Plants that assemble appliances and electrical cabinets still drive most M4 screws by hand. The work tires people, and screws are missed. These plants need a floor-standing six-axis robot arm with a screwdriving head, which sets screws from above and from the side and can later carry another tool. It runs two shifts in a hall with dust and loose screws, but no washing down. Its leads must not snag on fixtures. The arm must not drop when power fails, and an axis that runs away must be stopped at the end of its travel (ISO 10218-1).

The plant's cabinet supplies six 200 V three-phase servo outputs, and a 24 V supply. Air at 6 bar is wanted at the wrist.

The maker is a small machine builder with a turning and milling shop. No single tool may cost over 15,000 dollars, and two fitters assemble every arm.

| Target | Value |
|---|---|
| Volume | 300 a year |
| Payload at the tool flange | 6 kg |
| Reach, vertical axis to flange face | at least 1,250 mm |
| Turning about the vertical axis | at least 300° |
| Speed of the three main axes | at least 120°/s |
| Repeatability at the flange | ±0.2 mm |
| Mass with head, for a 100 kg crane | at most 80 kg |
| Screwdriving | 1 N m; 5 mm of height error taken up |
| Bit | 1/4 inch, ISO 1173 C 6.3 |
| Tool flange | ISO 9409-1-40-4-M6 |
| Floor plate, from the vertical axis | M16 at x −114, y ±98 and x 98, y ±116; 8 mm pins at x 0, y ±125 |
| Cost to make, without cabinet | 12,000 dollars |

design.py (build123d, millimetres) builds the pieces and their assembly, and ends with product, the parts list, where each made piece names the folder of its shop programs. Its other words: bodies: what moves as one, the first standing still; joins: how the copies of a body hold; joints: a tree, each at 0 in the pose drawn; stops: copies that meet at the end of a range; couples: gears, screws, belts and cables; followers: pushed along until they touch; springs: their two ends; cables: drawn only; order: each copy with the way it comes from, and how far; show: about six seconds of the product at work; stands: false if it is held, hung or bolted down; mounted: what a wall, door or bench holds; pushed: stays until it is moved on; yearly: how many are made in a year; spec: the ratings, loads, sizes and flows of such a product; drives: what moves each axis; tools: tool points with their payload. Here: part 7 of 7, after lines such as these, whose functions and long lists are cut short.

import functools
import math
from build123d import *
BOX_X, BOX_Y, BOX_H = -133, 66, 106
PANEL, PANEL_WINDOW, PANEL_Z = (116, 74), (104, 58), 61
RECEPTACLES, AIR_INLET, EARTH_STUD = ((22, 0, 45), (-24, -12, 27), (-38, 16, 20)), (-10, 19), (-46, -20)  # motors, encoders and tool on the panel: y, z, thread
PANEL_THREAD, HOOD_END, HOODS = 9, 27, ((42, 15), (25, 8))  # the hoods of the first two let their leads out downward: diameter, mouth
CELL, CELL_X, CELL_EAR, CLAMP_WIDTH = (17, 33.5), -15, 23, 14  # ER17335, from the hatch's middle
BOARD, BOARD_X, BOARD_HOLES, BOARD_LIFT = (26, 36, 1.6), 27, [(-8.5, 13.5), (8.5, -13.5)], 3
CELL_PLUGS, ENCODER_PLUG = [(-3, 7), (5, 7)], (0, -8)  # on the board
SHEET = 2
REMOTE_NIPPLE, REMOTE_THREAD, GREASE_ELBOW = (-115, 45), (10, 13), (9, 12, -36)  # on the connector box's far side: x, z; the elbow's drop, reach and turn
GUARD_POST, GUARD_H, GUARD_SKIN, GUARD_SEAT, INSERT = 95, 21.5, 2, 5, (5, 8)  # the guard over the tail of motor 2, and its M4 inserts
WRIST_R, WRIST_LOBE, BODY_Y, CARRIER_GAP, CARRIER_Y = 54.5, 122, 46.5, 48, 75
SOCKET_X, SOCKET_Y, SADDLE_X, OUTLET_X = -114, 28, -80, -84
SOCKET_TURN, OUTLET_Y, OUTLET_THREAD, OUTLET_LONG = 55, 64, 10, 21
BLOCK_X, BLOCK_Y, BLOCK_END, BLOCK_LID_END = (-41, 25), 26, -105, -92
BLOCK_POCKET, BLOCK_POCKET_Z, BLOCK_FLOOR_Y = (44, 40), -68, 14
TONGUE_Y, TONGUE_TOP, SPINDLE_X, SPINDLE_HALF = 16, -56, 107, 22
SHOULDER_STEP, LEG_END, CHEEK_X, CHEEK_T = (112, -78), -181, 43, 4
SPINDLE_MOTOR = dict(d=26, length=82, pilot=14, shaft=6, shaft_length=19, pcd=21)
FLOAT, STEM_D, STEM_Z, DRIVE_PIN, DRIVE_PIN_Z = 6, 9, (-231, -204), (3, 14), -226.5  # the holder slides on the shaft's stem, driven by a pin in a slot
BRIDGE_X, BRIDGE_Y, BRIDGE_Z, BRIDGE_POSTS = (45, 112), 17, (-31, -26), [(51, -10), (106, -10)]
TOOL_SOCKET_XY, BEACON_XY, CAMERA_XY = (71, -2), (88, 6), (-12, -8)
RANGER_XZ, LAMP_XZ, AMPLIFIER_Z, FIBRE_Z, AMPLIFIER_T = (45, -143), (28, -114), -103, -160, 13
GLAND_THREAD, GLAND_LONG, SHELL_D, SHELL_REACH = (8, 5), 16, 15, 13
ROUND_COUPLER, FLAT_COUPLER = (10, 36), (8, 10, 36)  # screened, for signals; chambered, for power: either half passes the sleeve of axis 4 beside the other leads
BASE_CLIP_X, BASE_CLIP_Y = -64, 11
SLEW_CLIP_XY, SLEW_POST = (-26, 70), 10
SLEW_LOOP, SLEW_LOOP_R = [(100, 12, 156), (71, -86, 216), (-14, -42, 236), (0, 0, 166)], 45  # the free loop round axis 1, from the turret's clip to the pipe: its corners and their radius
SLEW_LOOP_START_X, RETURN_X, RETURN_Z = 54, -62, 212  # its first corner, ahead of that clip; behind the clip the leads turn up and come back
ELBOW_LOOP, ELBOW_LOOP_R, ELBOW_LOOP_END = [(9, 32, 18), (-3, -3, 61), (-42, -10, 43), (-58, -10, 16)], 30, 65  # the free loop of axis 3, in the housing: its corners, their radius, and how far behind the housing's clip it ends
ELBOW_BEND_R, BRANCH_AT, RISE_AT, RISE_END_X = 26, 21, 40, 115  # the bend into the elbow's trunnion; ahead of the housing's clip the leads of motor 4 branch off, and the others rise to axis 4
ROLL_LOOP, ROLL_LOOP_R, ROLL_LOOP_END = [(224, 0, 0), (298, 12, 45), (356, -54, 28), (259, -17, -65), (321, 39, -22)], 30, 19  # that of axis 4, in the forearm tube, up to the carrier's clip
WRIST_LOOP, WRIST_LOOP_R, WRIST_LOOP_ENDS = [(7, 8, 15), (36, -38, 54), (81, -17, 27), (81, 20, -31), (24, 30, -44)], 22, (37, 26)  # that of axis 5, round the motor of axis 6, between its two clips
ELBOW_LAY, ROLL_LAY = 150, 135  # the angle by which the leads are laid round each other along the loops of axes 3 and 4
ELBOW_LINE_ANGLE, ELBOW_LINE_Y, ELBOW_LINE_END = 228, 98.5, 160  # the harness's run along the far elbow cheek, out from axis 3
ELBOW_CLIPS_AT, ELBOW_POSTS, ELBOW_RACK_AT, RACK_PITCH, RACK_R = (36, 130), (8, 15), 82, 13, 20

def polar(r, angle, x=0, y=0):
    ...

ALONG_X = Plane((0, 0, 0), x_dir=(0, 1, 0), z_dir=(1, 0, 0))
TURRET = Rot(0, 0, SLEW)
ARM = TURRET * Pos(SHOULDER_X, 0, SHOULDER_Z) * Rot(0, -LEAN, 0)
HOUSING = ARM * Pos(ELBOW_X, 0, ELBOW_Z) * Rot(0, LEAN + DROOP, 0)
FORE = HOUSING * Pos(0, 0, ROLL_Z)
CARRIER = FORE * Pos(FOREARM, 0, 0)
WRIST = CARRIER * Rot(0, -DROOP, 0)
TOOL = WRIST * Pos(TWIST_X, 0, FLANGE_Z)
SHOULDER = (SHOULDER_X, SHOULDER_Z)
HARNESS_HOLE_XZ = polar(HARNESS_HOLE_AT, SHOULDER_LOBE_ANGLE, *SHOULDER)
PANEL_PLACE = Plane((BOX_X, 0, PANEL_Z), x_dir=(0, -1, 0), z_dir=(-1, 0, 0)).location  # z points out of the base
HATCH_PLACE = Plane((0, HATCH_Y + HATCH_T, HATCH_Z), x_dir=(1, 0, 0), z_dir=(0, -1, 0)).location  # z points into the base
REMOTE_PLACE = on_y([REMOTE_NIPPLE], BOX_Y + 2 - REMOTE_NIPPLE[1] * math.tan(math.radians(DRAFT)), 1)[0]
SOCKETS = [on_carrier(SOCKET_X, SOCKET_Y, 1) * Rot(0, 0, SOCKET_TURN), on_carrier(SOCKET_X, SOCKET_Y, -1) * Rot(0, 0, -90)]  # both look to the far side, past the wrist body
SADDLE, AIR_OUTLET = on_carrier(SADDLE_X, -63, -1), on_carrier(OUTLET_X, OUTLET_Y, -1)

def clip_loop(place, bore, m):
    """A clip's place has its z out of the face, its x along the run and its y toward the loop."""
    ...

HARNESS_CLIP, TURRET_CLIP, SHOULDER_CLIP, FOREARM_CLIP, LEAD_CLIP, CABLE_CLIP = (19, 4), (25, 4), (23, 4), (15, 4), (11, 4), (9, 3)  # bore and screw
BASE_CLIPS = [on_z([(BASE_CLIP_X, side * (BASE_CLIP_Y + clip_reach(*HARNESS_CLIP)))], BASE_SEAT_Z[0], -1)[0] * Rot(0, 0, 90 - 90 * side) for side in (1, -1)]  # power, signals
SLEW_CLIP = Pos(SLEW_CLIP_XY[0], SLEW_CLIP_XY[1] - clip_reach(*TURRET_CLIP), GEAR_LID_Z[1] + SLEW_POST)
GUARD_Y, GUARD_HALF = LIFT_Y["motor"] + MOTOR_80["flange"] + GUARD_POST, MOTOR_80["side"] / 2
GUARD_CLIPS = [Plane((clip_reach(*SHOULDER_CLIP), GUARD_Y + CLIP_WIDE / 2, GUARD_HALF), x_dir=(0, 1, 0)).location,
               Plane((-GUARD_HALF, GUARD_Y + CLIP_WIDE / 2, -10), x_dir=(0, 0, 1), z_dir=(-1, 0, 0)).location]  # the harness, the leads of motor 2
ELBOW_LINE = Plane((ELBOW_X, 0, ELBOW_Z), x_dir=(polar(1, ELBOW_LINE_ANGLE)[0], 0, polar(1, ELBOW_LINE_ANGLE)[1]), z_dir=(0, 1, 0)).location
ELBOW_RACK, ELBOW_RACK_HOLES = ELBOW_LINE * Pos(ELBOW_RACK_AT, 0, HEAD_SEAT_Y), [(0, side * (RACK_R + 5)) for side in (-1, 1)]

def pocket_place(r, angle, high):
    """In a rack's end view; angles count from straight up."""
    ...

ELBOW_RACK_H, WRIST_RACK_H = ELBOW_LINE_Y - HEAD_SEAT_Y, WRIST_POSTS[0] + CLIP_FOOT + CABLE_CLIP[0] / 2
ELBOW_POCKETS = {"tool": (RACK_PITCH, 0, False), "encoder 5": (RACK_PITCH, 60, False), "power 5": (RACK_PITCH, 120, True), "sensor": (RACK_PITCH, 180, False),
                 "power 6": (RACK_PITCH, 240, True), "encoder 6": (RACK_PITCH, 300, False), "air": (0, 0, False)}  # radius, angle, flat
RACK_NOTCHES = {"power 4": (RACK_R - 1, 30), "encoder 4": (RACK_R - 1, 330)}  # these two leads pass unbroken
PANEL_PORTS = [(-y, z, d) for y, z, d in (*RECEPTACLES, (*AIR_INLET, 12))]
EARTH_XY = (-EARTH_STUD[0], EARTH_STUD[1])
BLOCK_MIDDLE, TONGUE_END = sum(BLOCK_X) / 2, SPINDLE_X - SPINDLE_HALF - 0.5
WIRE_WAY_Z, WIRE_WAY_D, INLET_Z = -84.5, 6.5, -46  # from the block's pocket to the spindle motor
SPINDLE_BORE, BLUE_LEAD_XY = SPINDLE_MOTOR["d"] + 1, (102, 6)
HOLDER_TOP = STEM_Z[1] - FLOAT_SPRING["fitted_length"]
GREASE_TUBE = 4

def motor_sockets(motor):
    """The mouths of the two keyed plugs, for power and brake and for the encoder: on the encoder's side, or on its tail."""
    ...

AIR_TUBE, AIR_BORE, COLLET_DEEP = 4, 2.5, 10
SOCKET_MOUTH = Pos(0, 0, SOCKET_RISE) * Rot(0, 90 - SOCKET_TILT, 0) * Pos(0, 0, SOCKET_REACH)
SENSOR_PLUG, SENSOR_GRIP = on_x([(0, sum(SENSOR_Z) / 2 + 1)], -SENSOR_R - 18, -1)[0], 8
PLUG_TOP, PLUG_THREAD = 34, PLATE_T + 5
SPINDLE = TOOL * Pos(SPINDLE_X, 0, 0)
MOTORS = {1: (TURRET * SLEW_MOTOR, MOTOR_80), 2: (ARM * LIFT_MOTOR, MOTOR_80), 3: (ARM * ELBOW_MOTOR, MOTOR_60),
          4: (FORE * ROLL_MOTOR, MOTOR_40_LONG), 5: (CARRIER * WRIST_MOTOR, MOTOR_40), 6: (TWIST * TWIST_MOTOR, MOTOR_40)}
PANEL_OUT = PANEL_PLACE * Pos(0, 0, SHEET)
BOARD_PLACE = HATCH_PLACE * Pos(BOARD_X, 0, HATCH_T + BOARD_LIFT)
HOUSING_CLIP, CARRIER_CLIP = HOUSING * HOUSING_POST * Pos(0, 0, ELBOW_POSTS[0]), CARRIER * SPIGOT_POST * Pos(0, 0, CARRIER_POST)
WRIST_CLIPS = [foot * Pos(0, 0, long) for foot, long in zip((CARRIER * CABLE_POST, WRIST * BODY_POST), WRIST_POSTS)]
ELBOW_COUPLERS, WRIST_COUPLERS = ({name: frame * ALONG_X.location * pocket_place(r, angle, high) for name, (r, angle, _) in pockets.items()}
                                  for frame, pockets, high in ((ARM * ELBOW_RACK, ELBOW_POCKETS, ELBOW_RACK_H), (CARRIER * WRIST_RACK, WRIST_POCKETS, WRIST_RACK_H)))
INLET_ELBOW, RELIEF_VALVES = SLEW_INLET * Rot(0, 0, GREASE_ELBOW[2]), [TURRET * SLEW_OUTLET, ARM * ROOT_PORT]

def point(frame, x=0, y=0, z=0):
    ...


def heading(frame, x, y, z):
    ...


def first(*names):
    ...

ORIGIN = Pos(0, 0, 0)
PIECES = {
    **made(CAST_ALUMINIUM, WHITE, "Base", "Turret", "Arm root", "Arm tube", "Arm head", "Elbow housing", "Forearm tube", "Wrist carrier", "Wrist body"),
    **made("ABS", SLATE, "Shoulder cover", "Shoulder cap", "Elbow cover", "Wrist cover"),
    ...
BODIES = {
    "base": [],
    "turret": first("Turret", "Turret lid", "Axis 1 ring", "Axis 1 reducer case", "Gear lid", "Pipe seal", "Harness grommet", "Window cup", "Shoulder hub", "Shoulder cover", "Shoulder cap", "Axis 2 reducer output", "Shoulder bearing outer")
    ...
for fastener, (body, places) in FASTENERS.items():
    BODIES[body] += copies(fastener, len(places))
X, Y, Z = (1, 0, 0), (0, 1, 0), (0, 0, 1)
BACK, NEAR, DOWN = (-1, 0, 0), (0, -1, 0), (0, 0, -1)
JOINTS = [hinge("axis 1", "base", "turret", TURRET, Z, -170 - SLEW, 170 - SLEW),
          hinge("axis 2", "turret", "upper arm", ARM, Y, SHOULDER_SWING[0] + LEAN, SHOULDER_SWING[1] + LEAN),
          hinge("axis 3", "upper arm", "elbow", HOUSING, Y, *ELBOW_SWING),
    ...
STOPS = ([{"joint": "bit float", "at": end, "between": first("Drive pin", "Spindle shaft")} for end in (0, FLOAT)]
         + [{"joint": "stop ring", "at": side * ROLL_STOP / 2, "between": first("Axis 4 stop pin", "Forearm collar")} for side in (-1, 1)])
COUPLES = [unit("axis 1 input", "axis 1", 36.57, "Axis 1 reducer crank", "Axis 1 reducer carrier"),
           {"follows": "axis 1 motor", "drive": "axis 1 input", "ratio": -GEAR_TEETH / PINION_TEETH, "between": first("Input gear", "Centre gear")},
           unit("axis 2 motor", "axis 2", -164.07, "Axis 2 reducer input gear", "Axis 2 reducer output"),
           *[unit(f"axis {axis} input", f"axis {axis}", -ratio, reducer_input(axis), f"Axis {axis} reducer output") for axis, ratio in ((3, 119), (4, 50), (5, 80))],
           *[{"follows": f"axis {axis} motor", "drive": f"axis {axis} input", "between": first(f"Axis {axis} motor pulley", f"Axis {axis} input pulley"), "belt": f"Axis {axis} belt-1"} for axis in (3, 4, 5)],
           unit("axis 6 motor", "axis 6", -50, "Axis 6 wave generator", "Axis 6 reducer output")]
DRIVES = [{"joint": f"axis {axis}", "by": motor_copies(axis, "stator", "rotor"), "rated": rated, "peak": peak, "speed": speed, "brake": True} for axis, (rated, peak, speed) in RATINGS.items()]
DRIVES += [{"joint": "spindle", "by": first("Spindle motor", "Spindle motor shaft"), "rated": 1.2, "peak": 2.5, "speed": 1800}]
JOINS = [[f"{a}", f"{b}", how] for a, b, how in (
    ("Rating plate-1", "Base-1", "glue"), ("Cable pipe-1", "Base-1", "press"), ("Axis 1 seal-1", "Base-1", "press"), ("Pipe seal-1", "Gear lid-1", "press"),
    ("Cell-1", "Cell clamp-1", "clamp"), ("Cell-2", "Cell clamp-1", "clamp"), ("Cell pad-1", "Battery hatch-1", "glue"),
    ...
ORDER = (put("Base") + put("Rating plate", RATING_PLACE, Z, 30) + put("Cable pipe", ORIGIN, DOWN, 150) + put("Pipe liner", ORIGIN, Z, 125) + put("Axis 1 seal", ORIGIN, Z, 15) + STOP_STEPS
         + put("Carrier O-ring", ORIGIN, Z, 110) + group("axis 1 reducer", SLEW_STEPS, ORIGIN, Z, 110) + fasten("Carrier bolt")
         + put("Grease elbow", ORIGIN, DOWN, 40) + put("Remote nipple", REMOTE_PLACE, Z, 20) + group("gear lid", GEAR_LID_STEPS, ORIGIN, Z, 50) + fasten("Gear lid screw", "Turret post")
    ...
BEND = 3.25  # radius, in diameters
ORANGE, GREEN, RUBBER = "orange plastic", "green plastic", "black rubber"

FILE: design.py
LEADS = {  # name: diameter, finish, and radius and angle in the bundle
    "air": (AIR_TUBE, "blue plastic", 0, 0), "tool": (5, RUBBER, 4.7, 0), "sensor": (4, RUBBER, 4.7, 180),
    "power 1": (6.5, ORANGE, 9.1, 90), "encoder 1": (4.2, GREEN, 10, 0), "power 2": (6.5, ORANGE, 9.1, 270), "encoder 2": (4.2, GREEN, 10, 180),
    "power 3": (5.8, ORANGE, 8.6, 150), "encoder 3": (4.2, GREEN, 8.5, 210), "power 4": (4.8, ORANGE, 8.5, 30), "encoder 4": (4.2, GREEN, 8.5, 330),
    "power 5": (4.8, ORANGE, 4.7, 120), "encoder 5": (4.2, GREEN, 4.7, 60), "power 6": (4.8, ORANGE, 4.7, 240), "encoder 6": (4.2, GREEN, 4.7, 300)}


def at(frame, x=0, y=0, z=0):
    return (frame * Pos(x, y, z)).position


def stops(body, frame, *points):
    return [(body, at(frame, *p)) for p in points]


def bends(corners, r, lay=0):
    """Corners of a free loop, with their radius and each one's share of the lay."""
    return [(*corner, r, lay / len(corners)) for corner in corners]


def runs(corners):
    return [(b[1] - a[1]).normalized() for a, b in zip(corners, corners[1:])]


def cable(d, finish, corners):
    """A cable along straight runs from corner to corner, each (body, point), with round bends; a third entry is the radius of a wider one."""
    ways = runs(corners)
    through = [(*corners[0], ways[0])]
    for (body, corner, *wide), into, out in zip(corners[1:], ways, ways[1:]):
        reach = max([BEND * d, *wide]) * math.tan(math.radians(into.get_angle(out)) / 2)
        through += [(body, corner - into * reach, into), (body, corner + out * reach, out)][:1 + (reach > 0.2)]
    through.append((*corners[-1], ways[-1]))
    return {"d": d, "finish": finish, "through": [[body, [round(v, 2) for v in p], [round(v, 4) for v in way]] for body, p, way in through]}


def loop(d, finish, *points):
    """A free loop outside the arm: (body, frame, point, heading) at each end and between."""
    return {"d": d, "finish": finish, "through": [[body, point(frame, *p), heading(frame, *way)] for body, frame, p, way in points]}


def lead(d, finish, *points):
    return cable(d, finish, stops("flange", TOOL, *points))


def in_cap(angle, r, y):
    x, z = polar(r, angle, *SHOULDER)
    return x, y, z


def strand(name, line, up, back=False, spot=None):
    """One lead beside a bundle's middle line, mitred at every bend. Its angle counts from up on the first run; a line that leads back toward the base is turned round."""
    (u, v), ways = spot or polar(*LEADS[name][2:]), runs(line)
    corners = [(line[0][0], line[0][1] + Vector(up) * u + Vector(up).cross(ways[0]) * (-v if back else v))]
    for (body, corner, *bend), into, out in zip(line[1:], ways, ways[1:] + ways[-1:]):
        wide, lay = bend[:1], sum(bend[1:])
        beside = (corners[-1][1] - corner).rotate(Axis((0, 0, 0), into), lay)
        mitre = corner + beside - into * (beside.dot(into + out) / into.dot(into + out))
        corners.append((body, mitre, *[r - (mitre - corner).dot(into.cross(out).cross(into).normalized()) for r in wide]))
    return corners[::-1] if back else corners


# The bundle's middle line, from clip to clip
# In the shoulder cap it arches over the guard and crosses axis 2, so it never winds on the motor: its bow is longer than the straight way over the axis.
ARCH_Y, ARCH_Z, TRUNNION_Z, FAN = GUARD_Y + GUARD_H + 9, clip_loop(GUARD_CLIPS[0], *SHOULDER_CLIP).position.Z, 47.7, (25, 36)
HOLE_X, HOLE_Z = HARNESS_HOLE_XZ
CORE_SHIFT = 2.2  # in the housing's clip the leads of motor 4 lie on top of the others
SLEW_CLIP_Y, SLEW_CLIP_Z = SLEW_CLIP_XY[1], clip_loop(SLEW_CLIP, *TURRET_CLIP).position.Z
ROUND_AXIS_1 = (stops("turret", TURRET, (RETURN_X, SLEW_CLIP_Y, RETURN_Z), (RETURN_X, SLEW_CLIP_Y, SLEW_CLIP_Z))
                + bends(stops("turret", TURRET, (SLEW_LOOP_START_X, SLEW_CLIP_Y, SLEW_CLIP_Z), *SLEW_LOOP), SLEW_LOOP_R) + stops("base", ORIGIN, (0, 0, 13)))
TO_BASE = (stops("upper arm", ARM, (0, GUARD_Y, ARCH_Z), (0, ARCH_Y, ARCH_Z), (0, ARCH_Y, 0))
           + stops("turret", TURRET, in_cap(262, 60, ARCH_Y), (HOLE_X, 132, HOLE_Z), (HOLE_X, 73, HOLE_Z), (HOLE_X, SLEW_CLIP_Y, RETURN_Z)) + ROUND_AXIS_1)
UP_ARM = stops("upper arm", ARM, (0, GUARD_Y, ARCH_Z), (0, GUARD_Y - 4, ARCH_Z), (0, 106, TRUNNION_Z), (0, 46, TRUNNION_Z), (0, 20, 92), (4, 22, 135))
DOWN_ARM = (stops("upper arm", ARM * ELBOW_LINE, (ELBOW_RACK_AT + FAN[1], 0, ELBOW_LINE_Y), (ELBOW_LINE_END, 0, ELBOW_LINE_Y))
            + stops("upper arm", ARM, (23, 50, 461), (20, 30, 400), (16, 28, 360)))
HOUSING_RUN, CARRIER_RUN = Pos(-CORE_SHIFT * Vector(heading(HOUSING, *Z))) * clip_loop(HOUSING_CLIP, *HARNESS_CLIP), clip_loop(CARRIER_CLIP, *FOREARM_CLIP)
ROUND_AXIS_3 = (stops("upper arm", ARM * ELBOW_LINE, (ELBOW_RACK_AT - FAN[1], 0, ELBOW_LINE_Y)) + bends(stops("upper arm", ARM * ELBOW_LINE, (0, 0, ELBOW_LINE_Y)), ELBOW_BEND_R)
                + bends(stops("elbow", HOUSING, *ELBOW_LOOP) + stops("elbow", HOUSING_RUN, (-ELBOW_LOOP_END, 0, 0)), ELBOW_LOOP_R, ELBOW_LAY) + stops("elbow", HOUSING_RUN, (BRANCH_AT, 0, 0)))
TO_WRIST = (ROUND_AXIS_3 + bends(stops("elbow", HOUSING_RUN, (RISE_AT, 0, 0)) + stops("elbow", FORE, (RISE_END_X, 0, 0)), ROLL_LOOP_R)
            + bends(stops("forearm", FORE, *ROLL_LOOP) + stops("forearm", CARRIER_RUN, (ROLL_LOOP_END, 0, 0)), ROLL_LOOP_R, ROLL_LAY) + stops("forearm", CARRIER_RUN, (-13, 0, 0)))
CHEEK_RUN, BODY_RUN = (clip_loop(place, *CABLE_CLIP) for place in WRIST_CLIPS)
ROUND_AXIS_5 = (stops("forearm", CHEEK_RUN, (-10, 0, 0))
                + bends(stops("forearm", CHEEK_RUN, (WRIST_LOOP_ENDS[0], 0, 0)) + stops("wrist", WRIST, *WRIST_LOOP) + stops("wrist", BODY_RUN, (-WRIST_LOOP_ENDS[1], 0, 0)), WRIST_LOOP_R)
                + stops("wrist", BODY_RUN, (10, 0, 0)))
HOOD_X = BOX_X - SHEET + (PANEL_THREAD + HOOD_END) / 2
POWER_RING = [f"power {axis}" for axis in (3, 5, 1, 6, 2, 4)]
SIGNAL_RING = ["sensor"] + [f"encoder {axis}" for axis in range(1, 7)] + ["tool"]  # in the base's two clips, where each leaves a quarter free beside a bolt's head


def hood_mouth(k, x=0, y=0):
    return HOOD_X + x, RECEPTACLES[k][0] + y, PANEL_Z + RECEPTACLES[k][1] - HOODS[k][1]


def in_base(name):
    """From the connector plate down behind the guard wall, and through a clip under the floor."""
    ring, side, r = (POWER_RING, 1, 6.1) if name in POWER_RING else (SIGNAL_RING, -1, 6.9)
    u, v = polar(r, 90 + 270 * ring.index(name) / (len(ring) - 1)) if name in ring else (0, 0)
    (tool_y, tool_z, _), plate = RECEPTACLES[2], BOX_X - SHEET + PANEL_THREAD
    if name == "air":
        start = [(plate - COLLET_DEEP, AIR_INLET[0], PANEL_Z + AIR_INLET[1]), (-112, AIR_INLET[0], PANEL_Z + AIR_INLET[1]), (-112, -5, PANEL_Z - 10)]
    elif name in ("tool", "sensor"):
        start = [(x, tool_y - 3.5, PANEL_Z + tool_z + (4 if name == "tool" else -4)) for x in (plate, -104 if name == "tool" else -111)]
    else:
        k, pitch = int(name[-1]) - 1, 8 if side > 0 else 6
        start = [hood_mouth(side < 0, pitch * (k % 2 - 0.5), pitch * (k // 2 - 1))]
    y, z = side * (BASE_CLIP_Y + u), clip_loop(BASE_CLIPS[0], *HARNESS_CLIP).position.Z + v
    return stops("base", ORIGIN, *start, (*start[-1][:2], z), (BASE_CLIP_X - 14, y, z), (BASE_CLIP_X + 13, y, z))


def to_shoulder(name, corners=None):
    return in_base(name) + strand(name, TO_BASE, heading(ARM, *X), back=True)[:corners]


def to_elbow(name, corners=None):
    return to_shoulder(name, -1) + strand(name, UP_ARM, heading(ARM, *X))[1:] + strand(name, DOWN_ARM, heading(ARM, *Y), back=True)[:corners]


def to_wrist(name, corners=None):
    return strand(name, TO_WRIST, heading(ARM, *Y))[:corners]


def in_rack(name, *xs):
    r, angle = (ELBOW_POCKETS | RACK_NOTCHES)[name][:2]
    return stops("upper arm", ARM * ELBOW_RACK * ALONG_X.location * pocket_place(r, angle, ELBOW_RACK_H), *[(0, 0, x) for x in xs])


def plugged(name, body, straight):
    """The last run of a motor's lead, into its socket."""
    place, motor = MOTORS[int(name[-1])]
    return stops(body, place * motor_sockets(motor)["encoder" in name], (0, 0, straight), (0, 0, 0))


def aside(name, sizes):
    """A motor's two leads lie side by side in a small clip, each this far off its middle."""
    spare = (sizes[0] - LEADS[name][0]) / 2
    return spare if "power" in name else -spare


def in_clip(body, place, sizes, name, *xs):
    return stops(body, clip_loop(place, *sizes), *[(x, aside(name, sizes), 0) for x in xs])


def whole(name, corners):
    return cable(*LEADS[name][:2], corners)


def parted(name, *lengths):
    """A lead up to its coupler at the elbow, and its lengths from there on."""
    end = ROUND_COUPLER[1] / 2 - COLLET_DEEP * (name == "air")
    return [whole(name, corners) for corners in (to_elbow(name) + in_rack(name, FAN[0], end), in_rack(name, -end, -FAN[0]) + to_wrist(name) + lengths[0], *lengths[1:])]


def motor_1(name, straight, *way):
    """Round the loop and through the turret's clip with the others, then up to the motor."""
    return whole(name, to_shoulder(name, len(ROUND_AXIS_1) - 1) + stops("turret", TURRET, *way) + plugged(name, "turret", straight))


def motor_2(name, *bow):
    """Over the axis too, then round the guard."""
    return whole(name, to_shoulder(name, -2) + stops("upper arm", ARM, *bow[:-1]) + in_clip("upper arm", ARM * GUARD_CLIPS[1], LEAD_CLIP, name, 44, -20)
                 + stops("upper arm", ARM, bow[-1]) + plugged(name, "upper arm", 23))


def motor_3(name, straight, *way):
    return whole(name, to_elbow(name, 1) + stops("upper arm", ARM, *way) + plugged(name, "upper arm", straight))


def motor_4(name):
    return whole(name, to_elbow(name) + in_rack(name, FAN[0] - 2, 2 - FAN[0]) + to_wrist(name, len(ROUND_AXIS_3)) + plugged(name, "elbow", 20))


def motor_6(name, straight, *way):
    place, half = WRIST_COUPLERS[name], ROUND_COUPLER[1] / 2
    return parted(name, stops("forearm", CARRIER, *way) + stops("forearm", place, (0, 0, -half - 12), (0, 0, -half)),
                  stops("forearm", place, (0, 0, half), (0, 0, half + 4)) + strand(name, ROUND_AXIS_5, heading(CARRIER, *Z), spot=(aside(name, CABLE_CLIP), 0))
                  + plugged(name, "wrist", straight))


AMPLIFIER_X = SPINDLE_X + SPINDLE_HALF + AMPLIFIER_T - 5
CABLES = [
    motor_1("power 1", 34, (-58, 51, 222), (9, 50, 246)), motor_1("encoder 1", 22, (-39, 74, 197), (-3, 38, 200)),
    motor_2("power 2", (-2, 163, 38), (-38, 135, -63)), motor_2("encoder 2", (-18, 164, 30), (-42, 135, -58)),
    motor_3("power 3", 23, (16, 38, 430), (4, 64, 466)), motor_3("encoder 3", 19, (-27, 20, 440), (-28, 50, 501)), motor_4("power 4"), motor_4("encoder 4"),
    *parted("power 5", plugged("power 5", "forearm", 18)), *parted("encoder 5", plugged("encoder 5", "forearm", 18)),
    *motor_6("power 6", 22, (-172, 22, 22), (-146, 40, 19)), *motor_6("encoder 6", 26, (-172, 26, 18), (-148, 45, 17)),
    *[length for name, side in (("tool", 1), ("sensor", -1))
      for length in parted(name, stops("forearm", CARRIER, (-165, SOCKET_Y, side * 30), (SOCKET_X, SOCKET_Y, side * 31), (SOCKET_X, SOCKET_Y, side * (WRIST_R - 6))))],
    *parted("air", stops("forearm", CARRIER, (-167, 29, -20), (-128, OUTLET_Y, -14)) + stops("forearm", CARRIER * AIR_OUTLET, (0, 0, -OUTLET_LONG - 15), (0, 0, COLLET_DEEP - OUTLET_LONG))),
    cable(GREASE_TUBE, "white plastic", stops("base", INLET_ELBOW, *[(x, 0, GREASE_ELBOW[0]) for x in (GREASE_ELBOW[1] - 8, 55)])
          + stops("base", ORIGIN, (REMOTE_NIPPLE[0], 37, 17)) + stops("base", REMOTE_PLACE, (0, 0, -REMOTE_THREAD[1] - 15), (0, 0, 8 - REMOTE_THREAD[1]))),
    # The head's two loops hang to the far side. They are 720 and 620 long: a whole turn of axis 6 either way, with axis 5 at its worst, takes 573 and 492, and the rest is for their bends
    loop(7, RUBBER, ("forearm", CARRIER * SOCKETS[0] * SOCKET_MOUTH, (0, 0, 0), Z), ("forearm", WRIST, (-42, 185, 107), (0, 1, -0.05)), ("forearm", WRIST, (-2, 304, 69), (0.5, 0.4, -0.75)),
         ("wrist", WRIST, (27, 290, 2), (0.3, -0.65, -0.7)), ("wrist", WRIST, (109, 72, -34), (0.35, -0.9, -0.25)), ("flange", TOOL, (*TOOL_SOCKET_XY, BRIDGE_Z[1] + PLUG_TOP), (-0.15, -0.05, -1))),
    loop(5, RUBBER, ("forearm", CARRIER * SOCKETS[1] * SOCKET_MOUTH, (0, 0, 0), Z), ("forearm", WRIST, (-149, 123, -21), (-0.3, 0.95, -0.05)), ("forearm", WRIST, (-196, 268, -66), (-0.05, 0.2, -1)),
         ("wrist", WRIST, (-160, 225, -123), (0.55, -0.85, -0.05)), ("wrist", WRIST, (-111, 97, -117), (0.35, -0.95, 0.05)), ("flange", TOOL * SENSOR_PLUG, (0, 0, 0), DOWN)),

    lead(4, "black rubber", *[(x, TOOL_SOCKET_XY[1], INLET_Z) for x in (TOOL_SOCKET_XY[0] - SHELL_REACH, BLOCK_MIDDLE + 14)], (BLOCK_MIDDLE, TOOL_SOCKET_XY[1], -56), (BLOCK_MIDDLE - 6, BLOCK_FLOOR_Y - 10, -64)),
    lead(3, "black rubber", (1, BLOCK_FLOOR_Y - 10, -70), (1, -7, -76), (12, 0, WIRE_WAY_Z), (SPINDLE_X, 0, WIRE_WAY_Z), (SPINDLE_X, 0, LEG_END + SPINDLE_MOTOR["length"])),
    lead(2.5, "#1f3fa8 plastic", (TOOL_SOCKET_XY[0] + 4, 1, 4), (79, 3, 25), (*BLUE_LEAD_XY, 25), (*BLUE_LEAD_XY, LEG_END + SPINDLE_MOTOR["length"])),
    lead(3.6, "#f2d21b plastic", (TOOL_SOCKET_XY[0] + 4, -8, BRIDGE_Z[0] - 3), (85, -23, -36), (118, -21, -51), (AMPLIFIER_X, -4, -60), (AMPLIFIER_X, -4, AMPLIFIER_Z + 29)),
    lead(2, "black rubber", (*BEACON_XY, BRIDGE_Z[0] - 1), (*BEACON_XY, INLET_Z), (*polar(SHELL_D / 2, 25, *TOOL_SOCKET_XY), INLET_Z)),
    lead(2.2, "black rubber", (AMPLIFIER_X, 0, AMPLIFIER_Z - 29), (AMPLIFIER_X, 0, FIBRE_Z + 11)),
    lead(2.5, "black rubber", (*CAMERA_XY, BLOCK_END + 12), (*CAMERA_XY, -74), (CAMERA_XY[0], BLOCK_FLOOR_Y - 10, -74)),
    lead(2.5, "black rubber", (2, BLOCK_FLOOR_Y - 10, -64), (7, -16, -64), (7, -16, -125), (12, -13, RANGER_XZ[1]), (RANGER_XZ[0] - 19, -13, RANGER_XZ[1])),
    lead(2.5, "black rubber", (6, BLOCK_FLOOR_Y - 10, -67), (9, -18, -67), (9, -18, LAMP_XZ[1]), (LAMP_XZ[0] - 12, -13, LAMP_XZ[1])),
    *[cable(1.6, "red plastic", stops("base", HATCH_PLACE, (x, CELL[1] / 2 - 1, 19), (x + 3, CELL[1] / 2 + 4, 25), (BOARD_X + u, CELL[1] / 2 + 4, 25), (BOARD_X + u, v, 25), (BOARD_X + u, v, 14))) for x, (u, v) in zip((CELL_X - 8.5, CELL_X + 8.5), CELL_PLUGS)],
    cable(2.5, "grey plastic", stops("base", BOARD_PLACE, (*ENCODER_PLUG, 7), (*ENCODER_PLUG, 17))  # its loop under the floor lets the hatch come out
          + stops("base", ORIGIN, (BOARD_X, 153, 25), (BOARD_X, 80, 25), (55, 35, 14), (50, -40, 14), (-60, -34, 14), (*hood_mouth(1, 7, -6)[:2], 16), hood_mouth(1, 7, -6))),
    cable(3, "#7fb52a plastic", stops("base", PANEL_PLACE, (*EARTH_XY, -5), (*EARTH_XY, -16), (EARTH_XY[0], 4, -16), (PANEL_PORTS[0][0] + HOODS[0][0] / 2 - 0.4, 4, -16)))]


def pose(slew, lift, elbow, roll=0, twist=0, spindle=0, bit=0):
    angles = (slew, lift, elbow, roll, round(-lift - elbow, 1), twist)
    return {f"axis {k + 1}": angle for k, angle in enumerate(angles)} | {"spindle": spindle, "bit float": bit}


product = {
    "name": "Six-axis industrial arm, 6 kg, with a screwdriving head",
    "yearly": 300,
    "pieces": PIECES,
    "bodies": BODIES,
    "joins": JOINS,
    "joints": JOINTS,
    "stops": STOPS,
    "couples": COUPLES,
    "followers": [{"joint": "stop ring", "between": first("Axis 4 stop pin", "Forearm tube"), "pushed": True}],
    "springs": [{"copy": "Float spring-1", "from": ["bit", point(SPINDLE, z=HOLDER_TOP)], "to": ["spindle", point(SPINDLE, z=STEM_Z[1])]}],
    "drives": DRIVES,
    "tools": [{"on": "Tool flange-1", "at": point(TOOL), "payload_kg": 6}],
    "cables": CABLES,
    "order": ORDER,
    "show": [{"move": pose(-75, 10.4, -2.5, twist=-90), "seconds": 1.1},
             {"move": pose(-75, 13.8, 0.2, twist=-90, bit=2), "seconds": 0.3},
             {"move": pose(-75, 10.4, -2.5, twist=-90), "seconds": 0.3},
             {"move": pose(40, 32.7, -21, twist=45), "seconds": 1.3},
             {"move": pose(40, 33.4, -20.6, twist=45, bit=4), "seconds": 0.2},
             {"move": pose(40, 33.4, -20.6, twist=45, spindle=1080, bit=1.9), "seconds": 0.7},
             {"move": pose(40, 29.8, -23, twist=45, spindle=1080), "seconds": 0.3},
             {"move": pose(100, 25, -48, roll=90, twist=150, spindle=1080), "seconds": 1},
             {"move": pose(100.7, 25, -48, roll=90, twist=150, spindle=1080, bit=4), "seconds": 0.2},
             {"move": pose(100.7, 25, -48, roll=90, twist=150, spindle=2160, bit=1.9), "seconds": 0.7},
             {"move": pose(0, 0, 0, spindle=2160), "seconds": 1.3}],
    "stands": False,
    "mounted": ["Base-1"],
    "spec": {"grams": 63000,
             "flows": [{"of": "air", "bar": 6, "in": point(PANEL_OUT, *PANEL_PORTS[3][:2], 3), "out": point(CARRIER * AIR_OUTLET, z=3), "bore": AIR_BORE}]}}
